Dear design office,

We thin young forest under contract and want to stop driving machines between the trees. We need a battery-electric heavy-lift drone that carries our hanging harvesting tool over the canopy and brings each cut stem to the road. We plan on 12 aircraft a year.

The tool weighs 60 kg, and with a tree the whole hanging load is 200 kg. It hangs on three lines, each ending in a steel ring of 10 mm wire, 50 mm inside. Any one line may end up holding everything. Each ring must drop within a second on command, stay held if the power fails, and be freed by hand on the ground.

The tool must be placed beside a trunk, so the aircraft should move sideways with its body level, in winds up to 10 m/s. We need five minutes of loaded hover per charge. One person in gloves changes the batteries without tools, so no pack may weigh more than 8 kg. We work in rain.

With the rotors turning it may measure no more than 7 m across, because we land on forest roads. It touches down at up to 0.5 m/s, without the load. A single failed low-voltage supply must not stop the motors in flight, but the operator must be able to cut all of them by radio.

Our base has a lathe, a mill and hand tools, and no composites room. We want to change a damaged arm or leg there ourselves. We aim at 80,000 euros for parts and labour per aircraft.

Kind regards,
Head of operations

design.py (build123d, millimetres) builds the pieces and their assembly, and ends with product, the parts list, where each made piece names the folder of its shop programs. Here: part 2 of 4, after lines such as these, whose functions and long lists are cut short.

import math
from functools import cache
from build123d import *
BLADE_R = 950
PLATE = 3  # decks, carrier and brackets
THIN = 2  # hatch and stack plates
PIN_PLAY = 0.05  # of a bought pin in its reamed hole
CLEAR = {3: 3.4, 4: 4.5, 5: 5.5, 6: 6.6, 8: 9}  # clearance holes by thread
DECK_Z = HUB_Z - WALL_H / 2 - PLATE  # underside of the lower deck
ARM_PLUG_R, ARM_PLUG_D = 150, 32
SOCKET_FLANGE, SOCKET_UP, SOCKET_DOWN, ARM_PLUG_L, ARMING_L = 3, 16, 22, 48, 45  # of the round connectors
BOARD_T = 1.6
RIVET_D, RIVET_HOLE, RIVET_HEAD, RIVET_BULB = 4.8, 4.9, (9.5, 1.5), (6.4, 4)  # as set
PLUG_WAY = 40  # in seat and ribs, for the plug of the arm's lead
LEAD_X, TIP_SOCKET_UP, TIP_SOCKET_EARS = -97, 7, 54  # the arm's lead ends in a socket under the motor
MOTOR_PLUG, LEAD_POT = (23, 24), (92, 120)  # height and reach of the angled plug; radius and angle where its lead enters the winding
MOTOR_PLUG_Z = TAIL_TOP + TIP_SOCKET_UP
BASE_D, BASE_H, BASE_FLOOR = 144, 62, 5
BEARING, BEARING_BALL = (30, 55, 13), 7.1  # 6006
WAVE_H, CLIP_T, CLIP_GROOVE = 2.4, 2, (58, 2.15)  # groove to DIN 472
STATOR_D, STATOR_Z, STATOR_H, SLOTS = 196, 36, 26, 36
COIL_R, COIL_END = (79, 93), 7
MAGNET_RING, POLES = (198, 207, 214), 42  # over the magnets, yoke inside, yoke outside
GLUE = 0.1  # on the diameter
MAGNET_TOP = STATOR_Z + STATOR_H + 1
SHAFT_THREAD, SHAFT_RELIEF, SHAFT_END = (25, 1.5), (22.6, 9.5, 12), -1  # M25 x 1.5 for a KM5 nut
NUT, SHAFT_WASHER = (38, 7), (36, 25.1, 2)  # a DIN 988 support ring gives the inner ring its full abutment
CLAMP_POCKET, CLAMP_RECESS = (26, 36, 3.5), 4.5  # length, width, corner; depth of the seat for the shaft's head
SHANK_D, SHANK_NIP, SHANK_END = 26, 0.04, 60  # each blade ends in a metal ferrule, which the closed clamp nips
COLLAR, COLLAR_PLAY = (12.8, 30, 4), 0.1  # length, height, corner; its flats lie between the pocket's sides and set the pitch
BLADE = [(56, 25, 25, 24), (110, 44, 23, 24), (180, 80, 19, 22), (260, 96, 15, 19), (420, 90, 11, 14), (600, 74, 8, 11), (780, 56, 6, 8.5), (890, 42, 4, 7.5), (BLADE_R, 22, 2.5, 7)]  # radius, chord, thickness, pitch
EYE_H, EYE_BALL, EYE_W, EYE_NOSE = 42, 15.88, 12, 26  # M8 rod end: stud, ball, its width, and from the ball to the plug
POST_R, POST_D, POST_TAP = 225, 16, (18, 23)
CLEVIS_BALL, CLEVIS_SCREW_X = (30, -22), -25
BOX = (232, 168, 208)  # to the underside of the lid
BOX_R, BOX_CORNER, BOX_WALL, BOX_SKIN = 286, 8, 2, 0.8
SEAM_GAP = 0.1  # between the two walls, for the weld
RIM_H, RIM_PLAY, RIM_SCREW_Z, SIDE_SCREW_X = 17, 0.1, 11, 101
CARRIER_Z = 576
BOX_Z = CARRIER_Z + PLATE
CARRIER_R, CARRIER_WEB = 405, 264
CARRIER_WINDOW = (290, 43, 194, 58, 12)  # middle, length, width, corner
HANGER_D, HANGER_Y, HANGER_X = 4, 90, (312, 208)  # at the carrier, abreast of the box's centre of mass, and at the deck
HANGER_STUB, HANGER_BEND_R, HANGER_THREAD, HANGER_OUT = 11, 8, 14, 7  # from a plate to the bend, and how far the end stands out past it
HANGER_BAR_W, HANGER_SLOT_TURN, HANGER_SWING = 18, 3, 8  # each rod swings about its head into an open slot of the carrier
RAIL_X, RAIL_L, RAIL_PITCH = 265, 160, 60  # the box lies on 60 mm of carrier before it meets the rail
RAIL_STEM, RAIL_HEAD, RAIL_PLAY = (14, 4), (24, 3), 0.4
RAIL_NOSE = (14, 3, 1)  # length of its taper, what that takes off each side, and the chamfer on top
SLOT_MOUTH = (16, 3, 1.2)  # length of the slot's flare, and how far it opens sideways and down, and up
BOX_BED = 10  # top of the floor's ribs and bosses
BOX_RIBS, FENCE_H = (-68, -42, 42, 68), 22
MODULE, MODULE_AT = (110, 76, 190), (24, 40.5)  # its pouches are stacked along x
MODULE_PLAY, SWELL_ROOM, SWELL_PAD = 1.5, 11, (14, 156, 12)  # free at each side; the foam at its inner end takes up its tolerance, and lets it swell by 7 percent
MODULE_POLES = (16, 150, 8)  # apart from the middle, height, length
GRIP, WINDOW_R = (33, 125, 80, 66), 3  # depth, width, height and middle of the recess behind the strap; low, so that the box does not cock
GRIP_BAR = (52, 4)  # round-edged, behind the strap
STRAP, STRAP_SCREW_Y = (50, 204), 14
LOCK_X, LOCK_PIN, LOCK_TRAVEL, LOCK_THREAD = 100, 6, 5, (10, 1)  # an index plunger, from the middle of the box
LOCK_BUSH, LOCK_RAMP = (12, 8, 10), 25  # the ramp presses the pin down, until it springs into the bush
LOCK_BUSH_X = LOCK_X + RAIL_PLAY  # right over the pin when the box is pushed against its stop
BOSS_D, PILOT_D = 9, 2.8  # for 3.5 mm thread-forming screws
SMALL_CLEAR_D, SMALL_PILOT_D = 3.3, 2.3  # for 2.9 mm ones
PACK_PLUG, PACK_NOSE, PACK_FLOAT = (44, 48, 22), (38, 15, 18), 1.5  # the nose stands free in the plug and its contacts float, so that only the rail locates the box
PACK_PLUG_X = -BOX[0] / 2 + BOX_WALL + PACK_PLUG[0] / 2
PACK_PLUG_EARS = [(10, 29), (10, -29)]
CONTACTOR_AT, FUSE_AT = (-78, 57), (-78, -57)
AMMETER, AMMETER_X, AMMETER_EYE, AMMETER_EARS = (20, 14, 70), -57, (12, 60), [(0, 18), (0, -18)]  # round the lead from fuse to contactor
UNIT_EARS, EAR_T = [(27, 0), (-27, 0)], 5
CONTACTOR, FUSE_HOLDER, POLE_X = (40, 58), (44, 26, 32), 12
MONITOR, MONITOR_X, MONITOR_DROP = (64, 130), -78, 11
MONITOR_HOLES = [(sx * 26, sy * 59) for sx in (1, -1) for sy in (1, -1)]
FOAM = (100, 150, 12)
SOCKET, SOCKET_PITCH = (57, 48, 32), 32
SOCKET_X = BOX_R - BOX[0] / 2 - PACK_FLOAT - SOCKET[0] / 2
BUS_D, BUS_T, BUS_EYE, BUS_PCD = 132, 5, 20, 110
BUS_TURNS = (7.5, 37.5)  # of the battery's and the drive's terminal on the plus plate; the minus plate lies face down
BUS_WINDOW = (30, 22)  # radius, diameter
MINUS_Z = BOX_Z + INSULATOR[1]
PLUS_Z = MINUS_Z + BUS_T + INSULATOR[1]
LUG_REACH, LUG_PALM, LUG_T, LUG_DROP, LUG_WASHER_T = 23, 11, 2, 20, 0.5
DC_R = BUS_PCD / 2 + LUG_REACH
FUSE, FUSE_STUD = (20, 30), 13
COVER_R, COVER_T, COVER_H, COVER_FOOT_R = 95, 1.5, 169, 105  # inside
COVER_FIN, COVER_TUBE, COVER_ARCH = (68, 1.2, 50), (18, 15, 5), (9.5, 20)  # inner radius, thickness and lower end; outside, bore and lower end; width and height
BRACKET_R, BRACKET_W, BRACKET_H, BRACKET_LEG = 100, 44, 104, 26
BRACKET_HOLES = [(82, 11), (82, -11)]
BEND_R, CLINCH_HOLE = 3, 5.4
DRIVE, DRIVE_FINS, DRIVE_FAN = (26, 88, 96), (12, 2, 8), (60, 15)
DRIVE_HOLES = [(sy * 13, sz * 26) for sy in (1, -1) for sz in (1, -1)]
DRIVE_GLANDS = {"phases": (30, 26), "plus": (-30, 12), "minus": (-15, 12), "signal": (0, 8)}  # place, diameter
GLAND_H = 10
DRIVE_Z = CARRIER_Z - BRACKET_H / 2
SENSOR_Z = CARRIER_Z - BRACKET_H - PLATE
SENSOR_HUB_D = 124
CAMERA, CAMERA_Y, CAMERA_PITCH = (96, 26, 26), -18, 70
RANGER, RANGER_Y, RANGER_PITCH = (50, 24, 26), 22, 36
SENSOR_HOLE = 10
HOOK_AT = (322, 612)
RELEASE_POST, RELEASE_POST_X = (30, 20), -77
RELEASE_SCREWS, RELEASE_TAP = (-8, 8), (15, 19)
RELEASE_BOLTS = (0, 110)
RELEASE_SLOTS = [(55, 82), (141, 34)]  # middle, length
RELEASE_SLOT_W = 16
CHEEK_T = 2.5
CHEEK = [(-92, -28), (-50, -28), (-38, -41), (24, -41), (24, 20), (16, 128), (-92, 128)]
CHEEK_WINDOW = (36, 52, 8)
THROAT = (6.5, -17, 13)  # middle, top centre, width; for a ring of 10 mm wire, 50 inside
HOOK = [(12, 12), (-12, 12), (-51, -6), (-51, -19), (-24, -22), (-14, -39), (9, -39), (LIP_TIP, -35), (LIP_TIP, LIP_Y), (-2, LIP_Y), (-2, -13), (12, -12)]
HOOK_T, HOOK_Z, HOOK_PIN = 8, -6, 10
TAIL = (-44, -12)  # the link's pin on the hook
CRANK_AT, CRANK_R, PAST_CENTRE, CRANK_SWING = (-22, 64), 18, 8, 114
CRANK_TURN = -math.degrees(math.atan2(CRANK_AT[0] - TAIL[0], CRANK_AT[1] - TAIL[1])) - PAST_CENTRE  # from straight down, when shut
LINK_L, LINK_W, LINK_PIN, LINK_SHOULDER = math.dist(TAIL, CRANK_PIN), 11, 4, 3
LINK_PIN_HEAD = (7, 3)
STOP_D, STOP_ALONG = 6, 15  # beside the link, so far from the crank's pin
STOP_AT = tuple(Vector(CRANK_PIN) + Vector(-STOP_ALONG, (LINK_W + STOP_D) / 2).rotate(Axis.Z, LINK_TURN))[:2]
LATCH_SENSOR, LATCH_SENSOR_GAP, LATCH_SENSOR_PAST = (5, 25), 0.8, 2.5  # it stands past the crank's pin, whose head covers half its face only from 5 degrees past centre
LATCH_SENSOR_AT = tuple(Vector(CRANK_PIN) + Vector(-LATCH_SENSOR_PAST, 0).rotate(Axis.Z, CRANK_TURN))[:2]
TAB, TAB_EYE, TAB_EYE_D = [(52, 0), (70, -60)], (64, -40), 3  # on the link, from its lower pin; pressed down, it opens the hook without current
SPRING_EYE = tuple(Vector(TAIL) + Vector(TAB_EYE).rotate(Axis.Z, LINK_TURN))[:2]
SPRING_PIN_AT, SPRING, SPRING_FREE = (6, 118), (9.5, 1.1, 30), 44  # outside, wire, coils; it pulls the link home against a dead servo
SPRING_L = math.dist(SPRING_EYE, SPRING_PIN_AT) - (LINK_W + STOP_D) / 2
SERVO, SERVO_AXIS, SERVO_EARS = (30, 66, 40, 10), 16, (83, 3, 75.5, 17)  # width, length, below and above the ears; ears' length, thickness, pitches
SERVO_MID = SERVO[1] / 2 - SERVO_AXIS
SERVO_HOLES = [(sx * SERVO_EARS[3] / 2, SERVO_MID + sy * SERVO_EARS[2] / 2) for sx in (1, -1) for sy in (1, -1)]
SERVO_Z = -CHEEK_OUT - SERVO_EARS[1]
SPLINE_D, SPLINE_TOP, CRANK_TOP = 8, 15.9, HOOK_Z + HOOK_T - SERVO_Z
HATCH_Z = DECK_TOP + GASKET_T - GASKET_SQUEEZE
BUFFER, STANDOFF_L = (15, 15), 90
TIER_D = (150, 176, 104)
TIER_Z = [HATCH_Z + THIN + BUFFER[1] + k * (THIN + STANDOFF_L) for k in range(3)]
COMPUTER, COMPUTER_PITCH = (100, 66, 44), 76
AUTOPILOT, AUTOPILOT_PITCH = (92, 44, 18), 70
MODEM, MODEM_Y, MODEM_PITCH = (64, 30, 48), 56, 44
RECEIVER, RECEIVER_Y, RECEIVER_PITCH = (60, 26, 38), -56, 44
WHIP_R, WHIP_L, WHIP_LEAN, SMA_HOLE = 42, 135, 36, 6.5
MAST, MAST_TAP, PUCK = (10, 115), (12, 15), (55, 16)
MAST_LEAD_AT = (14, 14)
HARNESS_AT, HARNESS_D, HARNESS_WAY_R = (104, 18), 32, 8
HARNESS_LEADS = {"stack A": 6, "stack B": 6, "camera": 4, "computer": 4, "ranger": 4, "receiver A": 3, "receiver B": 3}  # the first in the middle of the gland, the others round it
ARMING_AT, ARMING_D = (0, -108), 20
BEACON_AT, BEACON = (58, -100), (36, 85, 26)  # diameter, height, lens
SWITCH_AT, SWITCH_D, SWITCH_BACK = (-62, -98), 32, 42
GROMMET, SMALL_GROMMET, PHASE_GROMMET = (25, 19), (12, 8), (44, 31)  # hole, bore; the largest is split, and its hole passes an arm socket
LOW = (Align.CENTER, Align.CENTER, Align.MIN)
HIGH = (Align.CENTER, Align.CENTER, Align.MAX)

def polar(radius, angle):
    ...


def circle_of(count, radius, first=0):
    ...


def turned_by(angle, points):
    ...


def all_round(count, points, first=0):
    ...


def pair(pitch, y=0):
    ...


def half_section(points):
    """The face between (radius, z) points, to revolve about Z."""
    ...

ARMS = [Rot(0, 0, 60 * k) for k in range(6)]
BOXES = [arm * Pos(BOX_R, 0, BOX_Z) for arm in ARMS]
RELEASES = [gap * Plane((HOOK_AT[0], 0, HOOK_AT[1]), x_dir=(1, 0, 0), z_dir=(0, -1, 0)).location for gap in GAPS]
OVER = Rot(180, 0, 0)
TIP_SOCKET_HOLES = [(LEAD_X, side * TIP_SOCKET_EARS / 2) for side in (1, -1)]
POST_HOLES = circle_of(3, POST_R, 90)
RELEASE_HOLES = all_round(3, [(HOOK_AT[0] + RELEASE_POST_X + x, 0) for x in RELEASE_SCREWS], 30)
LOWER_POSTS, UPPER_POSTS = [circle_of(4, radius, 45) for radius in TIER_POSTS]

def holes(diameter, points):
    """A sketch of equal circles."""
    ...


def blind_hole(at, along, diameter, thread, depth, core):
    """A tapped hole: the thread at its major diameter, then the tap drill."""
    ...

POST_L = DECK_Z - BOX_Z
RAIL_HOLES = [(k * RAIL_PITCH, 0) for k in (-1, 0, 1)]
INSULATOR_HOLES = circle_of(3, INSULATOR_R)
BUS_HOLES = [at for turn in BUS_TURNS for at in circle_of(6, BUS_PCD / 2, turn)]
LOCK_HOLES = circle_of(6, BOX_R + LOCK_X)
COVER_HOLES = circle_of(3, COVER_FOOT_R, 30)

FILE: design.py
@cache
def make_battery_carrier():
    x, y, length, width, corner = CARRIER_WINDOW
    with BuildPart() as carrier:
        with BuildSketch() as star:
            RegularPolygon(CARRIER_WEB, 6, major_radius=False)
            with PolarLocations(CARRIER_R / 2, 6):
                Rectangle(CARRIER_R, BOX[1])
            fillet(star.vertices(), BOX_CORNER)
            with PolarLocations(x, 6):
                with Locations((0, y), (0, -y)):
                    RectangleRounded(length, width, corner, mode=Mode.SUBTRACT)
            with PolarLocations(HANGER_X[0], 6):
                SlotCenterToCenter(2 * HANGER_Y, HANGER_BAR_W, rotation=90)
            for side in (1, -1):
                with PolarLocations(0, 6), Locations((HANGER_X[0], side * HANGER_Y)):
                    SlotCenterPoint(polar(HANGER_BAR_W / 2, side * (90 + HANGER_SLOT_TURN)), (0, 0), CLEAR[4], mode=Mode.SUBTRACT)
            add(holes(CLEAR[8], POST_HOLES), mode=Mode.SUBTRACT)
            add(holes(CLEAR[6], RELEASE_HOLES + INSULATOR_HOLES + circle_of(3, POST_R + CLEVIS_SCREW_X, 90)), mode=Mode.SUBTRACT)
            add(holes(LOCK_THREAD[0], LOCK_HOLES), mode=Mode.SUBTRACT)
            add(holes(4, COVER_HOLES), mode=Mode.SUBTRACT)
            add(holes(CLEAR[4], all_round(6, [(RAIL_X + u, v) for u, v in RAIL_HOLES] + [(SOCKET_X + u, v) for u, v in pair(SOCKET_PITCH)] + BRACKET_HOLES)), mode=Mode.SUBTRACT)
            add(holes(GROMMET[0], circle_of(6, DC_R, 30) + [(0, 0)]), mode=Mode.SUBTRACT)
            add(holes(PHASE_GROMMET[0], circle_of(6, ARM_PLUG_R, 30)), mode=Mode.SUBTRACT)
        extrude(amount=PLATE)
    return carrier.part


HANGER_KNEES = [(HANGER_X[0], BOX_Z + HANGER_STUB), (HANGER_X[1], DECK_Z - HANGER_STUB)]
HANGER_LINE = [(HANGER_X[0], CARRIER_Z - HANGER_OUT), *HANGER_KNEES, (HANGER_X[1], DECK_Z + PLATE + HANGER_OUT)]


@cache
def make_hanger_rod():
    """Two of them hang each box's weight from the deck; their nuts set the box level"""
    with BuildPart() as rod:
        with BuildLine(Plane.XZ) as line:
            FilletPolyline(*HANGER_LINE, radius=HANGER_BEND_R)
        with BuildSketch(Plane.XY.offset(HANGER_LINE[0][1])):
            with Locations((HANGER_X[0], 0)):
                Circle(HANGER_D / 2)
        sweep(path=line.wire())
    return rod.part


def rail_outline(width):
    (length, taper, _), end, side = RAIL_NOSE, RAIL_L / 2, width / 2
    left = [(-end, side), (end - length, side), (end, side - taper)]
    with BuildSketch(mode=Mode.PRIVATE) as outline:
        Polygon(*[(x, -y) for x, y in left], *left[::-1], align=None)
    return outline.sketch


@cache
def make_battery_rail():
    """Stem and head both taper at the nose, to lead the box on."""
    with BuildPart() as rail:
        extrude(rail_outline(RAIL_STEM[0]), amount=RAIL_STEM[1])
        extrude(Plane.XY.offset(RAIL_STEM[1]) * rail_outline(RAIL_HEAD[0]), amount=RAIL_HEAD[1])
        chamfer(rail.edges().group_by(Axis.Z)[-1].sort_by(Axis.X)[-1], RAIL_NOSE[2])
        with Locations(*RAIL_HOLES):
            Hole(4 / 2)
    return rail.part


@cache
def make_bus_plate():
    with BuildPart() as plate:
        with BuildSketch():
            Circle(BUS_D / 2)
            Circle(BUS_EYE / 2, mode=Mode.SUBTRACT)
            add(holes(BUS_WINDOW[1], circle_of(3, BUS_WINDOW[0], 60)), mode=Mode.SUBTRACT)
            add(holes(CLEAR[6], INSULATOR_HOLES), mode=Mode.SUBTRACT)
            add(holes(5, BUS_HOLES), mode=Mode.SUBTRACT)
        extrude(amount=BUS_T)
    return plate.part


@cache
def make_bus_cover():
    """Shuts in plates, lugs and fuses. A fin stands between every two lugs, a fork keeps each fuse's lug from turning, and the tube takes the sensors' leads through the plates"""
    (fin_r, fin_t, fin_z), (tube, bore, tube_z), (arch_w, arch_h) = COVER_FIN, COVER_TUBE, COVER_ARCH
    outside, fork_z = COVER_R + COVER_T, PLUS_TOP + FUSE[1] - LUG_T - BOX_Z
    with BuildPart() as cover:
        revolve(half_section([(COVER_R, 0), (outside, 0), (outside, COVER_H + COVER_T), (bore / 2 + 1, COVER_H + COVER_T), (bore / 2, COVER_H), (bore / 2, tube_z), (tube / 2, tube_z), (tube / 2, COVER_H), (COVER_R, COVER_H)]), Axis.Z)
        with BuildSketch(Plane.XY.offset(fin_z)):
            with PolarLocations(fin_r, 24):
                Rectangle(COVER_R + COVER_T / 2 - fin_r, fin_t, align=(Align.MIN, Align.CENTER))
        extrude(amount=COVER_H - fin_z)
        with BuildSketch(Plane.XY.offset(fork_z)):
            with PolarLocations(DC_R - 2, 6, BUS_TURNS[1]):
                Rectangle(12, 22)
                Rectangle(12, LUG_PALM + 1, mode=Mode.SUBTRACT)
        extrude(amount=COVER_H - fork_z)
        with BuildSketch():
            with PolarLocations(COVER_FOOT_R, 3, 30):
                SlotCenterPoint((-3, 0), (0, 0), 14)
            Circle(COVER_R, mode=Mode.SUBTRACT)
            add(holes(CLEAR[4], COVER_HOLES), mode=Mode.SUBTRACT)
        extrude(amount=PLATE)
        for arm in ARMS:
            with BuildSketch(Plane(arm * Plane.YZ.offset(DC_R).location)):  # over the packs' leads
                with Locations(*pair(2 * polar(DC_R, BUS_TURNS[0])[1])):
                    SlotOverall(2 * arch_h, arch_w, rotation=90)
            extrude(amount=outside - DC_R, mode=Mode.SUBTRACT)
    return cover.part


@cache
def make_drive_bracket():
    """A channel, with its web's outside at x = 0."""
    half = BRACKET_H / 2
    with BuildPart() as bracket:
        with BuildSketch(Plane.XZ) as channel:
            Polygon((0, -half), (0, half), (-BRACKET_LEG, half), (-BRACKET_LEG, half - PLATE), (-PLATE, half - PLATE), (-PLATE, PLATE - half), (-BRACKET_LEG, PLATE - half), (-BRACKET_LEG, -half), align=None)
            fillet(channel.vertices().group_by(Axis.X)[1], BEND_R)
            fillet(channel.vertices().group_by(Axis.X)[-1], BEND_R + PLATE)
        extrude(amount=BRACKET_W / 2, both=True)
        with Locations(*[(x - BRACKET_R, y) for x, y in BRACKET_HOLES]):
            Hole(CLINCH_HOLE / 2)
        extrude(Plane.YZ * holes(CLEAR[4], DRIVE_HOLES), amount=-PLATE, mode=Mode.SUBTRACT)
    return bracket.part


SENSOR_HOLES = pair(CAMERA_PITCH, CAMERA_Y) + pair(RANGER_PITCH, RANGER_Y)


@cache
def make_sensor_plate():
    """Ties the drive brackets together; the leads pass between its arms."""
    with BuildPart() as plate:
        with BuildSketch() as star:
            Circle(SENSOR_HUB_D / 2)
            with PolarLocations((BRACKET_R - 2 * PLATE) / 2, 6):
                Rectangle(BRACKET_R - 2 * PLATE, BRACKET_W)
            fillet(star.vertices(), 4)
            add(holes(CLEAR[4], all_round(6, BRACKET_HOLES) + SENSOR_HOLES), mode=Mode.SUBTRACT)
            add(holes(SENSOR_HOLE, [(0, CAMERA_Y), (0, RANGER_Y)]), mode=Mode.SUBTRACT)
        extrude(amount=PLATE)
    return plate.part


BOX_SCREWS = [(PACK_PLUG_X + x, y) for x, y in PACK_PLUG_EARS] + [(at[0] + x, at[1] + y) for at in (CONTACTOR_AT, FUSE_AT) for x, y in UNIT_EARS] + [(AMMETER_X + x, y) for x, y in AMMETER_EARS]
NOSE_Z = BOX_BED + PACK_PLUG[2] / 2
NOTCH = (PACK_NOSE[0] + 4 * PACK_FLOAT, NOSE_Z + PACK_NOSE[1] / 2 + 2 * PACK_FLOAT)  # width and top; the rail and the socket's nose come in here
BOX_H = BOX[2] + BOX_WALL
SCREW_LEVELS = (RIM_SCREW_Z, BOX_H - RIM_SCREW_Z)
ROOM = (MODULE[0] + SWELL_ROOM, MODULE[1] + 2 * (MODULE_AT[1] + MODULE_PLAY))  # inside the fence
ROOM_X = MODULE_AT[0] - SWELL_ROOM / 2


def side_screws(z):
    return [Plane((x, side * BOX[1] / 2, z), z_dir=(0, side, 0)) for side in (1, -1) for x in (SIDE_SCREW_X, -SIDE_SCREW_X)]


def strap_screws(z):
    return [Plane((BOX[0] / 2, y, z), z_dir=(1, 0, 0)) for y in (STRAP_SCREW_Y, -STRAP_SCREW_Y)]


def box_outline(inset):
    with BuildSketch(mode=Mode.PRIVATE) as outline:
        RectangleRounded(BOX[0] - 2 * inset, BOX[1] - 2 * inset, BOX_CORNER - inset)
    return outline.sketch


def box_end(body=()):
    """What tray and lid share: a plate, a rim inside the sleeve with bosses for its screws, and a fence round the modules."""
    inset, screws = BOX_SKIN + RIM_PLAY, side_screws(RIM_SCREW_Z) + strap_screws(RIM_SCREW_Z)
    with BuildPart(mode=Mode.PRIVATE) as end:
        extrude(box_outline(0), amount=BOX_WALL)
        extrude(box_outline(inset) - box_outline(inset + BOX_WALL), amount=RIM_H)
        with BuildSketch():
            with Locations((ROOM_X, 0)):
                Rectangle(ROOM[0] + 2 * BOX_WALL, ROOM[1] + 2 * BOX_WALL)
                Rectangle(*ROOM, mode=Mode.SUBTRACT)
        extrude(amount=FENCE_H)
        add([*body, *(Solid.make_cylinder(BOSS_D / 2, 11, screw.offset(-inset - 11)) for screw in screws)])
        add([Solid.make_cylinder(SMALL_PILOT_D / 2, 11, screw.offset(-11)) for screw in screws], mode=Mode.SUBTRACT)
    return end.part


def t_slot(x, side=0, up=0):
    """The slot's section at x, opened sideways and down, and up, by so much."""
    stem, head = RAIL_STEM[0] / 2 + RAIL_PLAY + side, RAIL_HEAD[0] / 2 + RAIL_PLAY + side
    lip, roof = max(RAIL_STEM[1] - RAIL_PLAY - side, 1), RAIL_STEM[1] + RAIL_HEAD[1] + RAIL_PLAY + up
    right = [(stem, -1), (stem, lip), (head, lip), (head, roof)]
    with BuildSketch(Plane.YZ.offset(x), mode=Mode.PRIVATE) as section:
        Polygon(*right, *[(-y, z) for y, z in right[::-1]], align=None)
    return section.sketch


@cache
def make_battery_tray():
    """Slides on the rail and carries the modules and the switchgear"""
    mouth, slot_end, (flare, side, up) = -BOX[0] / 2, RAIL_X + RAIL_L / 2 - BOX_R + RAIL_PLAY, SLOT_MOUTH
    with BuildPart(mode=Mode.PRIVATE) as bed:
        with BuildSketch():  # tunnel over the rail, ribs under the modules, bosses
            Rectangle(BOX[0] - 2 * BOX_WALL, RAIL_HEAD[0] + 6)
            with Locations((mouth + BOX_WALL + flare / 2, 0)):
                Rectangle(flare, RAIL_HEAD[0] + 6 + 2 * side)
            with Locations(*[(ROOM_X, y) for y in BOX_RIBS]):
                Rectangle(ROOM[0] + 2, BOX_WALL)
            with Locations(*BOX_SCREWS):
                Circle(BOSS_D / 2)
        extrude(amount=BOX_BED)
        with Locations((MODULE_AT[0], 0)):
            Box(MODULE[0] + 4, 2 * (MODULE_AT[1] - MODULE_PLAY) - MODULE[1], RIM_H, align=LOW)  # keeps the modules apart
        with Locations((LOCK_BUSH_X, 0)):
            Cylinder(LOCK_BUSH[0] / 2 + 3, LOCK_BUSH[2] + 2, align=LOW)
    with BuildPart() as tray:
        add(box_end(bed.solids()))
        with Locations((LOCK_BUSH_X, 0)):
            Cylinder(LOCK_BUSH[0] / 2, LOCK_BUSH[2], align=LOW, mode=Mode.SUBTRACT)
        extrude(Plane.XY.offset(BOX_BED) * holes(PILOT_D, BOX_SCREWS), amount=-8.6, mode=Mode.SUBTRACT)
        loft([t_slot(mouth, side, up), t_slot(mouth + flare), t_slot(slot_end)], ruled=True, mode=Mode.SUBTRACT)  # its end stops on the rail
        with BuildSketch(Plane.XZ):  # the ramp for the lock's pin
            Polygon((slot_end, 0), (slot_end + LOCK_RAMP, 0), (slot_end, LOCK_TRAVEL + 0.5), align=None)
        extrude(amount=LOCK_PIN / 2 + 1, both=True, mode=Mode.SUBTRACT)
        with Locations((mouth, 0, BOX_BED)):
            Box(4 * BOX_WALL, PACK_PLUG[1] + 1, RIM_H, align=LOW, mode=Mode.SUBTRACT)  # for the plug
    return tray.part


@cache
def make_battery_lid():
    """Drawn inside up."""
    bosses = [(MONITOR_X + x, y) for x, y in MONITOR_HOLES]
    with BuildPart() as lid:
        add(box_end())
        chamfer(lid.edges().group_by(Axis.Z)[0], 1)
        extrude(holes(7.5, bosses), amount=BOX_WALL + MONITOR_DROP)
        extrude(Plane.XY.offset(BOX_WALL + MONITOR_DROP) * holes(SMALL_PILOT_D, bosses), amount=-9.5, mode=Mode.SUBTRACT)
    return lid.part


@cache
def make_battery_wall(side):
    """Half of the sleeve; the strap hides the front seam."""
    _, wide, high, middle = GRIP
    with BuildPart() as wall:
        extrude(Plane.XY.offset(BOX_WALL) * (box_outline(0) - box_outline(BOX_SKIN)), amount=BOX[2] - BOX_WALL)
        with BuildSketch(Plane.YZ):
            with Locations((0, middle)):
                RectangleRounded(wide, high, WINDOW_R)
        extrude(amount=BOX[0], mode=Mode.SUBTRACT)
        with BuildSketch(Plane.YZ):
            RectangleRounded(NOTCH[0], 2 * NOTCH[1], WINDOW_R)
        extrude(amount=-BOX[0], mode=Mode.SUBTRACT)
        add([Solid.make_cylinder(SMALL_CLEAR_D / 2, 2, screw.offset(-2)) for z in SCREW_LEVELS for screw in side_screws(z) + strap_screws(z)], mode=Mode.SUBTRACT)
        split(bisect_by=Plane.XZ.offset(-SEAM_GAP / 2), keep=Keep.BOTTOM)
        if side < 0:
            mirror(about=Plane.XZ, mode=Mode.REPLACE)
    return wall.part


@cache
def make_grip_cup():
    """Room for a gloved hand behind the strap; its flange is bonded inside the sleeve."""
    depth, wide, high, _ = GRIP
    with BuildPart() as cup:
        for margin, reach in ((8, BOX_WALL), (BOX_WALL, depth)):
            with BuildSketch():
                RectangleRounded(wide + 2 * margin, high + 2 * margin, WINDOW_R + margin)
            extrude(amount=-reach)
        with BuildSketch():
            RectangleRounded(wide, high, WINDOW_R)
        extrude(amount=BOX_WALL - depth, mode=Mode.SUBTRACT)
        with BuildSketch(Plane.XZ):
            with Locations((0, -GRIP_BAR[1] / 2)):
                SlotOverall(*GRIP_BAR)
        extrude(amount=high / 2 + 1, both=True)
    return cup.part


STRAP_HOLES = [at for z in SCREW_LEVELS for at in pair(2 * STRAP_SCREW_Y, z)]


@cache
def make_battery_strap():
    """The handle that pulls the box off its rail."""
    with BuildPart() as strap:
        with BuildSketch():
            with Locations((0, BOX_H / 2)):
                RectangleRounded(*STRAP, 3)
            add(holes(SMALL_CLEAR_D, STRAP_HOLES), mode=Mode.SUBTRACT)
        extrude(amount=THIN)
    return strap.part


@cache
def make_module_pad():
    """Stuck under the lid and drawn free; the modules squeeze it by a third"""
    with BuildPart() as pad:
        with BuildSketch():
            RectangleRounded(FOAM[0], FOAM[1], 6)
        extrude(amount=FOAM[2])
    return pad.part


@cache
def make_swell_pad():
    """Stuck inside the fence of tray and lid, and drawn free; new modules squeeze it by a fifth"""
    with BuildPart() as pad:
        with BuildSketch():
            RectangleRounded(SWELL_PAD[0], SWELL_PAD[1], 1)
        extrude(amount=SWELL_PAD[2])
    return pad.part


@cache
def make_monitor_board():
    """Measures the pack's voltage, current and heat and the bus voltage, precharges the bus and closes the contactor"""
    with BuildPart() as board:
        with BuildSketch():
            Rectangle(*MONITOR)
            add(holes(3.2, MONITOR_HOLES), mode=Mode.SUBTRACT)
        extrude(amount=BOARD_T)
    return board.part


# ======== Load release: a spring and the load hold the crank past centre, with its link against a pin; each one bears the whole load alone
RELEASE_POST_Y = (BOX_Z - HOOK_AT[1], DECK_Z - HOOK_AT[1])
RELEASE_END_HOLES = [((x, y, 0), (0, way, 0)) for x in RELEASE_SCREWS for y, way in zip(RELEASE_POST_Y, (1, -1))]
CHEEK_PINS = [((0, 0), HOOK_PIN + PIN_PLAY), (STOP_AT, STOP_D + PIN_PLAY), (SPRING_PIN_AT, STOP_D + PIN_PLAY)]
CHEEK_SERVO_HOLES = [(CRANK_AT[0] + x, CRANK_AT[1] + y) for x, y in SERVO_HOLES]


@cache
def make_release_post():
    with BuildPart() as post:
        with BuildSketch():
            with Locations((0, sum(RELEASE_POST_Y) / 2)):
                Rectangle(RELEASE_POST[0], POST_L)
            for middle, length in RELEASE_SLOTS:
                with Locations((0, middle)):
                    SlotOverall(length, RELEASE_SLOT_W, rotation=90, mode=Mode.SUBTRACT)
            add(holes(CLEAR[6], [(0, y) for y in RELEASE_BOLTS]), mode=Mode.SUBTRACT)
        extrude(amount=RELEASE_POST[1] / 2, both=True)
        add([blind_hole(at, along, 6, *RELEASE_TAP, 5) for at, along in RELEASE_END_HOLES], mode=Mode.SUBTRACT)
    return post.part

@cache
def cheek_outline():
    x, top, width = THROAT
    with BuildSketch(mode=Mode.PRIVATE) as outline:
        Polygon(*CHEEK, align=None)
        with Locations((x, top - 20)):
            Rectangle(width, 40, mode=Mode.SUBTRACT)
        fillet(outline.vertices().filter_by(lambda v: abs(v.Y - top) > 1), 4)
        add(holes(width, [(x, top)]), mode=Mode.SUBTRACT)
        for at, diameter in CHEEK_PINS:
            add(holes(diameter, [at]), mode=Mode.SUBTRACT)
        add(holes(CLEAR[6], [(RELEASE_POST_X, y) for y in RELEASE_BOLTS]), mode=Mode.SUBTRACT)
    return outline.sketch


@cache
def make_servo_cheek():
    with BuildPart() as cheek:
        with BuildSketch():
            add(cheek_outline())
            with Locations((CRANK_AT[0], CRANK_AT[1] + SERVO_MID)):
                Rectangle(SERVO[0] + 0.6, SERVO[1] + 0.6, mode=Mode.SUBTRACT)
            add(holes(CLEAR[4], CHEEK_SERVO_HOLES), mode=Mode.SUBTRACT)
        extrude(amount=CHEEK_T)
    return cheek.part


@cache
def make_sensor_cheek():
    """Its window shows the servo arm's screw."""
    with BuildPart() as cheek:
        with BuildSketch():
            add(cheek_outline())
            with Locations((CRANK_AT[0], CRANK_AT[1] + CHEEK_WINDOW[1] / 2 - 6)):
                RectangleRounded(*CHEEK_WINDOW, mode=Mode.SUBTRACT)
            add(holes(LATCH_SENSOR[0], [LATCH_SENSOR_AT]), mode=Mode.SUBTRACT)
        extrude(amount=CHEEK_T)
    return cheek.part


@cache
def make_load_hook():
    """Turns on its pin in grease."""
    with BuildPart() as hook:
        with BuildSketch() as outline:
            Polygon(*HOOK, align=None)
            fillet(outline.vertices(), 3)
            Circle((HOOK_PIN + PIN_PLAY) / 2, mode=Mode.SUBTRACT)
            add(holes(3, [TAIL]), mode=Mode.SUBTRACT)
        extrude(amount=HOOK_T)
    return hook.part


@cache
def make_release_link():
    with BuildPart() as link:
        with BuildSketch():
            with Locations((LINK_L / 2, 0)):
                SlotCenterToCenter(LINK_L, LINK_W)
            SlotCenterPoint((Vector(TAB[0]) + Vector(TAB[1])) / 2, TAB[1], LINK_W)
            add(holes(TAB_EYE_D, [TAB_EYE]), mode=Mode.SUBTRACT)
            add(holes(LINK_PIN + PIN_PLAY, [(0, 0), (LINK_L, 0)]), mode=Mode.SUBTRACT)
        extrude(amount=CHEEK_T)
    return link.part


@cache
def make_closing_spring():
    """Its hooks pass through the link's eye and round the spring pin."""
    outside, wire, _ = SPRING
    with BuildPart() as spring:
        Cylinder(outside / 2, SPRING_L, align=LOW)
        Hole(outside / 2 - wire)
    return spring.part


# ======== Avionics stack
STACK_HOLES = pair(AUTOPILOT_PITCH) + pair(MODEM_PITCH, MODEM_Y) + pair(RECEIVER_PITCH, RECEIVER_Y)


@cache
def make_lower_tier():
    with BuildPart() as tier:
        with BuildSketch():
            Circle(TIER_D[0] / 2)
            add(holes(CLEAR[4], LOWER_POSTS + pair(COMPUTER_PITCH)), mode=Mode.SUBTRACT)
        extrude(amount=THIN)
    return tier.part


@cache
def make_middle_tier():
    with BuildPart() as tier:
        with BuildSketch():
            Circle(TIER_D[1] / 2)
            add(holes(CLEAR[4], LOWER_POSTS + UPPER_POSTS + STACK_HOLES), mode=Mode.SUBTRACT)
        extrude(amount=THIN)
    return tier.part


@cache
def make_antenna_tier():
    with BuildPart() as tier:
        with BuildSketch():
            Circle(TIER_D[2] / 2)
            add(holes(CLEAR[4], [*UPPER_POSTS, (0, 0)]), mode=Mode.SUBTRACT)
            add(holes(SMA_HOLE, circle_of(4, WHIP_R)), mode=Mode.SUBTRACT)  # SMA bulkheads
            add(holes(SMALL_GROMMET[0], [MAST_LEAD_AT]), mode=Mode.SUBTRACT)
        extrude(amount=THIN)
    return tier.part


@cache
def make_mast():
    with BuildPart() as mast:
        Cylinder(MAST[0] / 2, MAST[1], align=LOW)
        add([blind_hole((0, 0, z), (0, 0, way), 4, *MAST_TAP, 3.3) for z, way in ((0, 1), (MAST[1], -1))], mode=Mode.SUBTRACT)
    return mast.part


# ======== Standard parts
SOCKET_HEADS = {3: (5.5, 2.5), 4: (7, 3), 5: (8.5, 4), 6: (10, 5), 8: (13, 6)}  # ISO 4762: head, key
BUTTON_HEADS = {3: (5.7, 1.65, 2), 4: (7.6, 2.2, 2.5), 5: (9.5, 2.75, 3), 6: (10.5, 3.3, 4)}  # ISO 7380: head, height, key
PAN_HEADS = {2.9: (5.5, 2.4), 3.5: (6.6, 2.9)}


def hexagon(flats, z=0):
    with BuildSketch(Plane.XY.offset(z), mode=Mode.PRIVATE) as outline:
        RegularPolygon(flats / 2, 6, major_radius=False)
    return outline.sketch


def shank(d, length):
    return [(0, -length), (0.4 * d, -length), (d / 2, 0.1 * d - length)]


@cache
def make_cap_screw(d, length):
    head, key = SOCKET_HEADS[d]
    with BuildPart() as screw:
        revolve(half_section([*shank(d, length), (d / 2, 0), (head / 2, 0), (head / 2, 0.9 * d), (head / 2 - 0.1 * d, d), (0, d)]), Axis.Z)
        extrude(hexagon(key, d), amount=-0.55 * d, mode=Mode.SUBTRACT)
    return screw.part


@cache
def make_button_screw(d, length):
    head, height, key = BUTTON_HEADS[d]
    with BuildPart() as screw:
        with BuildSketch(Plane.XZ):
            with BuildLine():
                Polyline((0.22 * head, height), (0, height), *shank(d, length), (d / 2, 0), (head / 2, 0), (head / 2, 0.15 * height))
                RadiusArc((head / 2, 0.15 * height), (0.22 * head, height), -0.6 * head)
            make_face()
        revolve(axis=Axis.Z)
        extrude(hexagon(key, height), amount=-0.6 * height, mode=Mode.SUBTRACT)
    return screw.part


@cache
def make_blind_rivet(grip):
    """As set: its head stands on z = 0, and its closed end is upset behind the grip."""
    (head, height), (bulb, tail) = RIVET_HEAD, RIVET_BULB
    with BuildPart() as rivet:
        revolve(half_section([(0, height), (0, -grip - tail), (RIVET_D / 2, -grip - tail), (bulb / 2, -grip - tail / 4), (RIVET_D / 2, -grip), (RIVET_D / 2, 0), (head / 2, 0), (RIVET_D / 2, height)]), Axis.Z)
    return rivet.part


@cache
def make_countersunk_screw(d, length):
    with BuildPart() as screw:
        revolve(half_section([*shank(d, length), (d / 2, -0.62 * d), (1.12 * d, 0), (0, 0)]), Axis.Z)
        extrude(hexagon(4), amount=-0.4 * d, mode=Mode.SUBTRACT)
    return screw.part


@cache
def make_tapping_screw(d, length):
    head, height = PAN_HEADS[d]
    with BuildPart() as screw:
        revolve(half_section([(0, -length), (0.1 * d, -length), (d / 2, 0.8 * d - length), (d / 2, 0), (head / 2, 0), (head / 2, 0.58 * height), (0.33 * head, height), (0, height)]), Axis.Z)
        with Locations(Pos(0, 0, height), Pos(0, 0, height) * Rot(0, 0, 90)):
            Box(0.5 * head, 0.8, height, mode=Mode.SUBTRACT)
    return screw.part


@cache
def make_shoulder_screw(d, length, thread, reach, head, height):
    with BuildPart() as screw:
        revolve(half_section([*shank(thread, reach), (thread / 2, 0), (d / 2, 0), (d / 2, length), (head / 2, length), (head / 2, length + height), (0, length + height)]), Axis.Z)
        extrude(hexagon(d / 2, length + height), amount=-0.55 * height, mode=Mode.SUBTRACT)
    return screw.part


@cache
def make_plunger_body():
    """Its hexagon seats on z = 0, and its thread ends flush with the carrier's top."""
    with BuildPart() as body:
        extrude(hexagon(13), amount=-5)
        Cylinder(LOCK_THREAD[0] / 2, PLATE, align=LOW)
        Hole((LOCK_PIN + PIN_PLAY) / 2)
    return body.part


@cache
def make_plunger_pin():
    """The knob stands off the body until the pin has sprung home."""
    pin, tip = LOCK_PIN / 2, PLATE + LOCK_TRAVEL
    with BuildPart() as plunger:
        revolve(half_section([(0, -16), (9.5, -16), (10.5, -15), (10.5, -12), (7, -10), (7, -5), (pin, -5), (pin, tip - 1), (pin - 1, tip), (0, tip)]), Axis.Z)
    return plunger.part


@cache
def make_nut(d, flats, height, collar=0):
    with BuildPart() as nut:
        extrude(hexagon(flats), amount=height)
        if collar:
            Cylinder(0.47 * flats, height + collar, align=LOW)  # the nylon insert
        Hole(d / 2)
    return nut.part


@cache
def make_clinch_nut():
    with BuildPart() as nut:
        Cylinder(7.9 / 2, 2, align=LOW)
        Cylinder(CLINCH_HOLE / 2, 0.9, align=HIGH)
        Hole(4 / 2)
    return nut.part


@cache
def make_dowel(d, length):
    with BuildPart() as dowel:
        Cylinder(d / 2, length, align=LOW)
        chamfer(dowel.edges().filter_by(GeomType.CIRCLE), 0.1 * d)
    return dowel.part


@cache
def make_grommet(size, panel):
    hole, bore = size[0] / 2, size[1] / 2
    with BuildPart() as grommet:
        revolve(half_section([(bore, -2), (hole - 0.5, -2), (hole + 0.9, -0.5), (hole + 0.9, 0), (hole, 0), (hole, panel), (hole + 2.5, panel), (hole + 2.5, panel + 1), (hole + 1.5, panel + 2), (bore, panel + 2)]), Axis.Z)
    return grommet.part


@cache
def make_standoff(d, flats, length, depth, stud=0):
    with BuildPart() as standoff:
        extrude(hexagon(flats), amount=length)
        with Locations((0, 0, length)):
            Hole(d / 2, depth)
        if stud:
            Cylinder(d / 2, stud, align=HIGH)
        else:
            Cylinder(d / 2, depth, align=LOW, mode=Mode.SUBTRACT)
    return standoff.part


@cache
def make_buffer():
    with BuildPart() as buffer:
        Cylinder(BUFFER[0] / 2, BUFFER[1], align=LOW)
        with Locations((0, 0, BUFFER[1] / 2)):
            Cylinder(4 / 2, BUFFER[1] + 20)
    return buffer.part


@cache
def make_rod_end_body():
    with BuildPart() as body:
        Cylinder(12, 9, rotation=(90, 0, 0))
        fillet(body.edges().filter_by(GeomType.CIRCLE), 1.3)
        revolve(half_section([*shank(8, EYE_H), (4, -17), (4.4, -13), (4.4, -10), (0, -10)]), Axis.Z)
        Sphere(EYE_BALL / 2 + 0.03, mode=Mode.SUBTRACT)
    return body.part


@cache
def make_rod_end_ball():
    with BuildPart() as ball:
        Sphere(EYE_BALL / 2)
        Box(EYE_BALL + 1, EYE_W, EYE_BALL + 1, mode=Mode.INTERSECT)
        Cylinder(8 / 2, EYE_W, rotation=(90, 0, 0), mode=Mode.SUBTRACT)
    return ball.part


def ball_track(play=0):
    with BuildPart(mode=Mode.PRIVATE) as track:
        with Locations((0, 0, BEARING[2] / 2)):
            Torus((BEARING[0] + BEARING[1]) / 4, BEARING_BALL / 2 + play)
    return track.part


@cache
def make_bearing_inner():
    with BuildPart() as ring:
        Cylinder(38 / 2, BEARING[2], align=LOW)
        Hole(BEARING[0] / 2)
        chamfer(ring.edges().filter_by(GeomType.CIRCLE).filter_by(lambda e: e.radius < 16), 1)
        add(ball_track(0.03), mode=Mode.SUBTRACT)
    return ring.part


@cache
def make_bearing_outer():
    """With its balls and seals."""
    outside, width = BEARING[1] / 2, BEARING[2]
    with BuildPart() as ring:
        revolve(half_section([(19.05, 0.4), (23.5, 0.4), (23.5, 0), (outside - 1, 0), (outside, 1), (outside, width - 1), (outside - 1, width), (23.5, width), (23.5, width - 0.4), (19.05, width - 0.4)]), Axis.Z)
        add(ball_track())
    return ring.part


@cache
def make_wave_washer():
    """Drawn at its working height; it stands 4.8 when free."""
    sheet = 0.6
    wave = (WAVE_H - sheet) / 2
    inner, outer = [Edge.make_spline([(*polar(radius, turn), wave + wave * math.cos(math.radians(3 * turn))) for turn in range(0, 360, 10)], periodic=True) for radius in (23.5, 27.3)]
    with BuildPart() as washer:
        extrude(Face.make_surface_from_curves(inner, outer), amount=sheet, dir=(0, 0, 1))
    return washer.part


@cache
def make_circlip():
    with BuildPart() as clip:
        with BuildSketch():
            Circle(CLIP_GROOVE[0] / 2)
            with Locations((0, -1)):
                Circle(25, mode=Mode.SUBTRACT)
            with Locations((6.5, -24.6), (-6.5, -24.6)):
                Circle(3.2)
                Circle(1.25, mode=Mode.SUBTRACT)
            Rectangle(7.6, 30, align=(Align.CENTER, Align.MAX), mode=Mode.SUBTRACT)
        extrude(amount=CLIP_T)
    return clip.part


@cache
def make_shaft_nut():
    with BuildPart() as nut:
        Cylinder(NUT[0] / 2, NUT[1], align=LOW)
        chamfer(nut.edges().group_by(Axis.Z)[-1], 1)
        Hole(SHAFT_THREAD[0] / 2)
        with PolarLocations(NUT[0] / 2, 4):
            Box(4, 5, 2 * NUT[1], mode=Mode.SUBTRACT)
    return nut.part


# ======== Bought units
@cache
def make_stator_core():
    with BuildPart() as core:
        with BuildSketch(Plane.XY.offset(STATOR_Z)):
            Circle(STATOR_D / 2)
            Circle(COIL_R[1] + 2, mode=Mode.SUBTRACT)
            with PolarLocations(STATOR_D / 2, SLOTS, 180 / SLOTS):
                Rectangle(10, 3, mode=Mode.SUBTRACT)  # the slots' mouths
            Circle(COIL_R[0] - 0.5)
            with PolarLocations(sum(COIL_R) / 2, SLOTS):
                Rectangle(COIL_R[1] - COIL_R[0] + 6, 6)
            Circle((BASE_D + GLUE) / 2, mode=Mode.SUBTRACT)
        extrude(amount=STATOR_H)
    return core.part


@cache
def make_stator_winding():
    low = STATOR_Z - COIL_END
    with BuildPart(mode=Mode.PRIVATE) as coil:
        with BuildSketch(Plane.YZ.offset(COIL_R[0])):
            with Locations((0, STATOR_Z + STATOR_H / 2)):
                Rectangle(12.6, STATOR_H + 2 * COIL_END)
                Rectangle(6, STATOR_H, mode=Mode.SUBTRACT)
        extrude(amount=COIL_R[1] - COIL_R[0])
    with BuildPart() as winding:
        with PolarLocations(0, SLOTS):
            add(coil.part)
        revolve(half_section([(COIL_R[0] + 2, low - 2), (COIL_R[0] + 6, low - 2), (COIL_R[0] + 6, low + 1), (COIL_R[0] + 2, low + 1)]), Axis.Z)  # the links from coil to coil
        with Locations((*polar(*LEAD_POT), low + 1)):
            Cylinder(MOTOR_PLUG[0] / 2, low + 1 - MOTOR_PLUG_Z, align=HIGH)  # where its short lead is potted in
    return winding.part


@cache
def make_magnet_ring():
    magnets, inside, outside = MAGNET_RING
    with BuildPart() as ring:
        with BuildSketch(Plane.XY.offset(MAGNET_TOP)):
            Circle(outside / 2)
            Circle(inside / 2, mode=Mode.SUBTRACT)
            with PolarLocations(magnets / 2, POLES):
                Rectangle((inside - magnets) / 2 + 1, 12, align=(Align.MIN, Align.CENTER))
        extrude(amount=-STATOR_H - 2)
    return ring.part


@cache
def make_blade(hand):
    """Its section turns from the round shank into a cambered teardrop"""
    sections, root, steps = [], BLADE[0][0], 24
    for x in [root + (BLADE_R - root) * k / steps for k in range(steps + 1)]:
        inner, outer = next(rows for rows in zip(BLADE, BLADE[1:]) if x <= rows[1][0])
        _, chord, thick, pitch = [a + (b - a) * (x - inner[0]) / (outer[0] - inner[0]) for a, b in zip(inner, outer)]
        foil = min((x - root) / (BLADE[2][0] - root), 1)
        ring = [(math.cos(math.radians(turn)), math.sin(math.radians(turn))) for turn in range(0, 360, 30)]
        points = [(chord * (c / 2 + 0.14 * foil), thick / 2 * s * (1 - 0.6 * foil * c) + 0.035 * chord * foil * s * s) for c, s in ring]
        points = [(x, hand * y, z) for y, z in turned_by(-pitch, points)]
        sections.append(Face(Wire([Edge.make_spline(points, periodic=True, parameters=list(range(len(points) + 1)))])))
    with BuildPart() as blade:
        loft(sections)
        with BuildSketch(Plane.YZ.offset(SHANK_END)):
            Circle((SHANK_D + SHANK_NIP) / 2)
        extrude(amount=CLAMP_POCKET[0] / 2 - SHANK_END)
        with BuildSketch():
            with Locations(((CLAMP_POCKET[0] - COLLAR[0]) / 2, 0)):
                RectangleRounded(COLLAR[0], CLAMP_POCKET[1] - COLLAR_PLAY, COLLAR[2])
        extrude(amount=COLLAR[1] / 2, both=True)
    return blade.part


@cache
def make_case(size, pitch):
    """A unit's case, with two M4 holes in its underside."""
    with BuildPart(mode=Mode.PRIVATE) as block:
        with BuildSketch():
            RectangleRounded(size[0], size[1], 3)
        extrude(amount=size[2])
        extrude(holes(4, pair(pitch)), amount=8, mode=Mode.SUBTRACT)
    return block.part


@cache
def make_finned_unit(size, pitch, fins):
    with BuildPart() as unit:
        add(make_case(size, pitch))
        with Locations((0, 0, size[2])):
            with GridLocations(0, 7, 1, int(size[1] // 7)):
                Box(size[0] - 24, 2, fins, align=LOW)
    return unit.part


@cache
def make_autopilot():
    with BuildPart() as unit:
        add(make_case(AUTOPILOT, AUTOPILOT_PITCH))
        with BuildSketch(Plane.XY.offset(AUTOPILOT[2])):
            RectangleRounded(38, 38, 3)  # its heated block of inertial sensors
        extrude(amount=22)
    return unit.part


@cache
def make_eyed_unit(size, pitch):
    with BuildPart() as unit:
        add(make_case(size, pitch))
        extrude(Plane.XY.offset(size[2]) * holes(18, pair(size[0] - 28)), amount=5)
        extrude(Plane.XY.offset(size[2] + 5) * holes(14, pair(size[0] - 28)), amount=-2, mode=Mode.SUBTRACT)
    return unit.part


@cache
def make_motor_drive():
    """Its back lies at x = 0 and all leads leave at the bottom. No downwash reaches it, so it has its own fan."""
    (thick, width, height), (fan, depth) = DRIVE, DRIVE_FAN
    with BuildPart() as drive:
        with BuildSketch():
            RectangleRounded(thick, width, 3, align=(Align.MIN, Align.CENTER))
            with Locations((thick, 0)):
                with GridLocations(0, DRIVE_FINS[2], 1, 11):
                    Rectangle(DRIVE_FINS[0], DRIVE_FINS[1], align=(Align.MIN, Align.CENTER))
        extrude(amount=height / 2, both=True)
        extrude(Plane.YZ * holes(4, DRIVE_HOLES), amount=9, mode=Mode.SUBTRACT)
        with BuildSketch(Plane.YZ.offset(thick + DRIVE_FINS[0])):
            RectangleRounded(fan, fan, 4)
            Circle(fan / 2 - 2, mode=Mode.SUBTRACT)
            Circle(fan / 4)
            with PolarLocations(0, 4, 22.5):
                Rectangle(fan - 3, 2)
        extrude(amount=depth)
        for y, diameter in DRIVE_GLANDS.values():
            with Locations((thick / 2, y, -height / 2)):
                Cylinder(diameter / 2, GLAND_H, align=HIGH)
    return drive.part


@cache
def make_cell_module():
    apart, z, length = MODULE_POLES
    with BuildPart() as module:
        with BuildSketch():
            RectangleRounded(MODULE[0], MODULE[1], 4)
        extrude(amount=MODULE[2])
        extrude(Plane.YZ.offset(-MODULE[0] / 2) * holes(12, pair(2 * apart, z)), amount=-length)
    return module.part


def ears(points):
    with BuildSketch(mode=Mode.PRIVATE) as foot:
        SlotCenterPoint([(a + b) / 2 for a, b in zip(*points)], points[0], 11)
        add(holes(4, points), mode=Mode.SUBTRACT)
    return foot.sketch


@cache
def make_contactor():
    with BuildPart() as contactor:
        extrude(ears(UNIT_EARS), amount=EAR_T)
        Cylinder(CONTACTOR[0] / 2, CONTACTOR[1], align=LOW)
        extrude(Plane.XY.offset(CONTACTOR[1]) * holes(11, pair(2 * POLE_X)), amount=6)
    return contactor.part


@cache
def make_pack_fuse():
    with BuildPart() as fuse:
        extrude(ears(UNIT_EARS), amount=EAR_T)
        Box(*FUSE_HOLDER, align=LOW)
        extrude(Plane.XY.offset(FUSE_HOLDER[2]) * holes(11, pair(2 * POLE_X)), amount=6)
    return fuse.part


@cache
def make_current_sensor():
    with BuildPart() as sensor:
        extrude(ears(AMMETER_EARS), amount=EAR_T)
        Box(*AMMETER, align=LOW)
        with Locations((0, 0, AMMETER_EYE[1])):
            Cylinder(AMMETER_EYE[0] / 2, AMMETER[1], rotation=(90, 0, 0), mode=Mode.SUBTRACT)
    return sensor.part


@cache
def make_pack_plug():
    with BuildPart() as plug:
        extrude(ears(PACK_PLUG_EARS), amount=EAR_T)
        Box(*PACK_PLUG, align=LOW)
        with Locations((-PACK_PLUG[0] / 2, 0, PACK_PLUG[2] / 2)):
            Box(2 * PACK_NOSE[2], PACK_NOSE[0] + 2 * PACK_FLOAT, PACK_NOSE[1] + 2 * PACK_FLOAT, mode=Mode.SUBTRACT)
    return plug.part


@cache
def make_pack_socket():
    with BuildPart() as socket:
        add(make_case(SOCKET, SOCKET_PITCH))
        with BuildSketch(Plane.YZ.offset(SOCKET[0] / 2)):
            with Locations((0, NOSE_Z)):
                RectangleRounded(PACK_NOSE[0], PACK_NOSE[1], 2)
        extrude(amount=PACK_NOSE[2] + BOX_WALL)
        chamfer(socket.edges().group_by(Axis.X)[-1], PACK_FLOAT)
    return socket.part


@cache
def make_studded_pillar(size, thread, stud, depth):
    """An insulator or a bolt-on fuse: a hexagon for the spanner, a tapped hole at z = 0 and a stud on top."""
    with BuildPart() as pillar:
        extrude(hexagon(size[0] - 3), amount=size[1])
        with Locations((0, 0, size[1])):
            Cylinder(thread / 2, stud, align=LOW)
        Cylinder(thread / 2, depth, align=LOW, mode=Mode.SUBTRACT)
    return pillar.part


@cache
def make_cable_lug():
    with BuildPart() as lug:
        with BuildSketch():
            with Locations((LUG_REACH / 2, 0)):
                SlotCenterToCenter(LUG_REACH, LUG_PALM)
            Circle(5.3 / 2, mode=Mode.SUBTRACT)
        extrude(amount=LUG_T)
        with Locations((LUG_REACH, 0)):
            Cylinder(9.6 / 2, LUG_DROP, align=HIGH)
    return lug.part


def keyed_bore(d, z):
    with BuildSketch(Plane.XY.offset(z), mode=Mode.PRIVATE) as bore:
        Circle(d / 2 - 2.9)
        with Locations((d / 2 - 3, 0)):
            Rectangle(3, 3, mode=Mode.SUBTRACT)
    return bore.sketch


def keyed_nose(d):
    with BuildSketch(mode=Mode.PRIVATE) as nose:
        Circle(d / 2 - 3)
        with Locations((d / 2 - 3, 0)):
            Rectangle(3.2, 3.2, mode=Mode.SUBTRACT)
    return nose.sketch


@cache
def make_panel_socket(d, above, below):
    """Its flange stands on z = 0, a thread passes the panel, and a keyed bore takes the plug."""
    with BuildPart() as socket:
        Cylinder(d / 2 + 4, SOCKET_FLANGE, align=LOW)
        Cylinder(d / 2, above, align=LOW)
        Cylinder(d / 2, below, align=HIGH)
        extrude(keyed_bore(d, above), amount=-10, mode=Mode.SUBTRACT)
    return socket.part


@cache
def make_tip_socket():
    with BuildPart() as socket:
        with BuildSketch():
            Circle(PLUG_WAY / 2 + 2)
            SlotCenterToCenter(TIP_SOCKET_EARS, 9, rotation=90)
            add(holes(CLEAR[3], [(0, y) for _, y in TIP_SOCKET_HOLES]), mode=Mode.SUBTRACT)
        extrude(amount=SOCKET_FLANGE)
        Cylinder(PLUG_WAY / 2 - 0.2, THIN, align=HIGH)
        Cylinder(ARM_PLUG_D / 2, TIP_SOCKET_UP, align=LOW)
        Cylinder(ARM_PLUG_D / 2, SOCKET_DOWN, align=HIGH)
        extrude(keyed_bore(ARM_PLUG_D, TIP_SOCKET_UP), amount=-10, mode=Mode.SUBTRACT)
    return socket.part


@cache
def make_motor_plug():
    height, reach = MOTOR_PLUG
    with BuildPart() as plug:
        Cylinder(ARM_PLUG_D / 2, height + 0.5, align=LOW)
        with BuildSketch(Plane.XZ):
            with Locations((0, height / 2 + 0.25)):
                Circle(height / 2)
        extrude(amount=-reach)
        extrude(keyed_nose(ARM_PLUG_D), amount=-9.5)
    return plug.part


def harness_ways():
    return dict(zip(HARNESS_LEADS, [(0, 0), *circle_of(6, HARNESS_WAY_R)]))


@cache
def make_harness_gland():
    """Its split insert grips and seals each lead in a hole of its own."""
    with BuildPart() as gland:
        extrude(hexagon(36), amount=14)
        revolve(half_section([(0, -10), (HARNESS_D / 2, -10), (HARNESS_D / 2, 18), (HARNESS_D / 2 - 3, 22), (0, 22)]), Axis.Z)
        for name, at in harness_ways().items():
            with Locations(at):
                Hole(HARNESS_LEADS[name] / 2)
    return gland.part


@cache
def make_beacon():
    diameter, height, lens = BEACON
    with BuildPart() as beacon:
        Cylinder(diameter / 2, 12, align=LOW)
        Cylinder(ARMING_D / 2, height - lens, align=LOW)
        Cylinder(ARMING_D / 2, 10, align=HIGH)
        with Locations((0, 0, height)):
            Cylinder(diameter / 2, lens, align=HIGH)
        fillet(beacon.edges().group_by(Axis.Z)[-1], 10)
    return beacon.part


@cache
def make_switch_body():
    with BuildPart() as body:
        Cylinder(SWITCH_D / 2 + 4, 6, align=LOW)
        Cylinder(SWITCH_D / 2, SWITCH_BACK, align=HIGH)
        with Locations((0, 0, 6)):
            Hole((8 + 0.1) / 2, 14)
    return body.part


@cache
def make_switch_handle():
    with BuildPart() as handle:
        revolve(half_section([(0, -7.8), (4, -7.8), (4, 6.2), (SWITCH_D / 2, 6.2), (SWITCH_D / 2, 11), (0, 11)]), Axis.Z)
        with BuildSketch(Plane.XY.offset(11)):
            SlotOverall(SWITCH_D - 2, 9, rotation=90)
        extrude(amount=14)
    return handle.part


@cache
def make_keyed_plug(d, length):
    with BuildPart() as plug:
        revolve(half_section([(0, 0), (d / 2 + 2, 0), (d / 2 + 2, 0.45 * length), (d / 2 - 3, 0.6 * length), (d / 2 - 4, length), (0, length)]), Axis.Z)
        extrude(keyed_nose(d), amount=-9.5)
    return plug.part


@cache
def make_servo_case():
    width, length, below, above = SERVO
    with BuildPart() as servo:
        with BuildSketch(Plane.XY.offset(-below)):
            with Locations((0, SERVO_MID)):
                RectangleRounded(width, length, 1)
        extrude(amount=below + above)
        with BuildSketch():
            with Locations((0, SERVO_MID)):
                RectangleRounded(width, SERVO_EARS[0], 1.5)
            add(holes(4.4, SERVO_HOLES), mode=Mode.SUBTRACT)
        extrude(amount=SERVO_EARS[1])
        with Locations((0, 0, above)):
            Cylinder(20 / 2, 1.6, align=LOW)
            Cylinder((SPLINE_D + 0.1) / 2, 4, mode=Mode.SUBTRACT)
    return servo.part


@cache
def make_servo_output():
    with BuildPart() as output:
        with Locations((0, 0, SPLINE_TOP)):
            Cylinder(SPLINE_D / 2, SPLINE_TOP - SERVO[3] + 2, align=HIGH)
            with PolarLocations(SPLINE_D / 2, 15):
                Box(1, 0.6, 3.4, align=HIGH, mode=Mode.SUBTRACT)
            Hole(4 / 2, 6)
    return output.part


@cache
def make_servo_arm():
    """On the 15-tooth spline; it points along -y."""
    with BuildPart() as arm:
        with BuildSketch(Plane.XY.offset(CRANK_TOP)):
            SlotCenterPoint((0, -CRANK_R / 2), (0, 0), 10)
        extrude(amount=-4)
        with Locations((0, 0, CRANK_TOP)):
            Cylinder(15 / 2, 5, align=HIGH)
            Hole(4.2 / 2)
        with Locations((0, 0, SPLINE_TOP)):
            Cylinder(SPLINE_D / 2, 5, align=HIGH, mode=Mode.SUBTRACT)
        with Locations((0, -CRANK_R)):
            Hole(3 / 2)
    return arm.part


@cache
def make_latch_sensor():
    with BuildPart() as sensor:
        Cylinder(LATCH_SENSOR[0] / 2, LATCH_SENSOR[1], align=LOW)
    return sensor.part


@cache
def make_whip():
    """A swivel antenna on its SMA bulkhead, leaning toward +x."""
    with BuildPart() as whip:
        Cylinder(6.35 / 2, 10, align=HIGH)
        Cylinder(9 / 2, 14, align=LOW)
        with Locations((0, 0, 14)):
            Sphere(5)
        with Locations(Pos(0, 0, 14) * Rot(0, WHIP_LEAN, 0)):
            Cone(3.6, 1.6, WHIP_L, align=LOW)
    return whip.part


@cache
def make_satellite_antenna():
    with BuildPart() as puck:
        Cylinder(PUCK[0] / 2, PUCK[1], align=LOW)
        fillet(puck.edges().group_by(Axis.Z)[-1], 4)
        chamfer(puck.edges().group_by(Axis.Z)[0], 6)
        Cylinder(4 / 2, 8, align=HIGH)
    return puck.part


# ======== Where each copy stands
def each(frames, *places):
    return [frame * place for frame in frames for place in places]


def on_top(points, z):
    return [Pos(x, y, z) for x, y in points]


def from_below(points, z):
    return [Pos(x, y, z) * OVER for x, y in points]


def bus_lugs(turn, z):
    return each(ARMS, Rot(0, 0, turn) * Pos(BUS_PCD / 2, 0, z))


FLOOR_Z = DECK_Z + PLATE
MINUS_TOP, PLUS_TOP = MINUS_Z + BUS_T, PLUS_Z + BUS_T
LUGS = bus_lugs(-BUS_TURNS[0], MINUS_TOP) + bus_lugs(-BUS_TURNS[1], MINUS_TOP) + bus_lugs(BUS_TURNS[0], PLUS_TOP) + bus_lugs(BUS_TURNS[1], PLUS_TOP + FUSE[1])
BRACKETS = each(ARMS, Pos(BRACKET_R, 0, DRIVE_Z))
LIDS = each(BOXES, Pos(0, 0, BOX_H) * OVER)
MONITORS = each(LIDS, Pos(MONITOR_X, 0, BOX_WALL + MONITOR_DROP))
STRAPS = each(BOXES, Plane.YZ.offset(BOX[0] / 2).location)
SERVOS = each(RELEASES, Pos(*CRANK_AT, SERVO_Z))
CRANKS = each(SERVOS, Rot(0, 0, CRANK_TURN))
PIN_Z = HOOK_Z + HOOK_T
SENSOR_FACE_Z = PIN_Z + LINK_SHOULDER + LINK_PIN_HEAD[1] + LATCH_SENSOR_GAP
ARM_SOCKETS = each(ARMS, Rot(0, 0, -30) * Pos(ARM_PLUG_R, 0, FLOOR_Z))
ARM_SOCKET_DROP = PLATE + SOCKET_FLANGE  # its flange lies under the deck
ARMING, BEACON_FOOT, SWITCH, HARNESS = on_top([ARMING_AT, BEACON_AT, SWITCH_AT, HARNESS_AT], HATCH_Z + THIN)
LINK_Z = PIN_Z + LINK_SHOULDER / 2  # middle of the link's thickness
SPRING_WAY = (Vector(SPRING_PIN_AT) - Vector(SPRING_EYE)).normalized()
CLOSING_SPRINGS = each(RELEASES, Plane(Vector(*SPRING_EYE, LINK_Z) + SPRING_WAY * LINK_W / 2, z_dir=SPRING_WAY).location)
PLUNGERS = on_top(LOCK_HOLES, CARRIER_Z)
SWELL_PAD_AT = Pos(ROOM_X - ROOM[0] / 2 + SWELL_PAD[0] / 2, 0, FENCE_H - SWELL_PAD[2])
WHIPS = [Rot(0, 0, 90 * k) * Pos(WHIP_R, 0, TIER_Z[2] + THIN) for k in range(4)]

PLACES = {
    "Battery carrier": [Pos(0, 0, CARRIER_Z)],
    "Battery rail": each(ARMS, Pos(RAIL_X, 0, BOX_Z)),
    "Rail screw": each(ARMS, *from_below([(RAIL_X + x, y) for x, y in RAIL_HOLES], CARRIER_Z)),
    "Lock plunger": PLUNGERS,
    "Lock plunger pin": PLUNGERS,
    "Carrier grommet": on_top(circle_of(6, DC_R, 30) + [(0, 0)], CARRIER_Z),
    "Phase grommet": from_below(circle_of(6, ARM_PLUG_R, 30), BOX_Z),
    "Pack socket": each(ARMS, Pos(SOCKET_X, 0, BOX_Z)),
    "Socket screw": each(ARMS, *from_below([(SOCKET_X + x, y) for x, y in pair(SOCKET_PITCH)], CARRIER_Z)),
    "Bus insulator": on_top(INSULATOR_HOLES, BOX_Z) + on_top(INSULATOR_HOLES, MINUS_TOP),
    "Insulator screw": from_below(INSULATOR_HOLES, CARRIER_Z),
    "Insulator nut": on_top(INSULATOR_HOLES, PLUS_TOP),
    "Bus plate": [Pos(0, 0, MINUS_TOP) * OVER, Pos(0, 0, PLUS_Z)],
    "Drive fuse": each(bus_lugs(BUS_TURNS[1], PLUS_TOP + FUSE[1]), OVER),
    "Fuse nut": each(bus_lugs(BUS_TURNS[1], PLUS_Z), OVER),
    "Cable lug": LUGS,
    "Lug washer": each(LUGS, Pos(0, 0, LUG_T)),
    "Lug screw": each(LUGS, Pos(0, 0, LUG_T + LUG_WASHER_T)),
    "Bus cover": [Pos(0, 0, BOX_Z)],
    "Cover screw": on_top(COVER_HOLES, BOX_Z + PLATE),
    "Drive bracket": BRACKETS,
    "Bracket nut": each(ARMS, *from_below(BRACKET_HOLES, CARRIER_Z - PLATE), *on_top(BRACKET_HOLES, SENSOR_Z + 2 * PLATE)),
    "Motor drive": BRACKETS,

    "Drive screw": each(BRACKETS, *[Pos(-PLATE, y, z) * Rot(0, -90, 0) for y, z in DRIVE_HOLES]),
    "Bracket screw": each(ARMS, *on_top(BRACKET_HOLES, BOX_Z)),
    "Sensor plate": [Pos(0, 0, SENSOR_Z)],
    "Sensor plate screw": each(ARMS, *from_below(BRACKET_HOLES, SENSOR_Z)),
    "Stereo camera": from_below([(0, CAMERA_Y)], SENSOR_Z),
    "Range finder": from_below([(0, RANGER_Y)], SENSOR_Z),
    "Sensor screw": on_top(SENSOR_HOLES, SENSOR_Z + PLATE),
    "Carrier post": on_top(POST_HOLES, BOX_Z),
    "Hanger rod": each(ARMS, Pos(0, HANGER_Y), Pos(0, -HANGER_Y)),
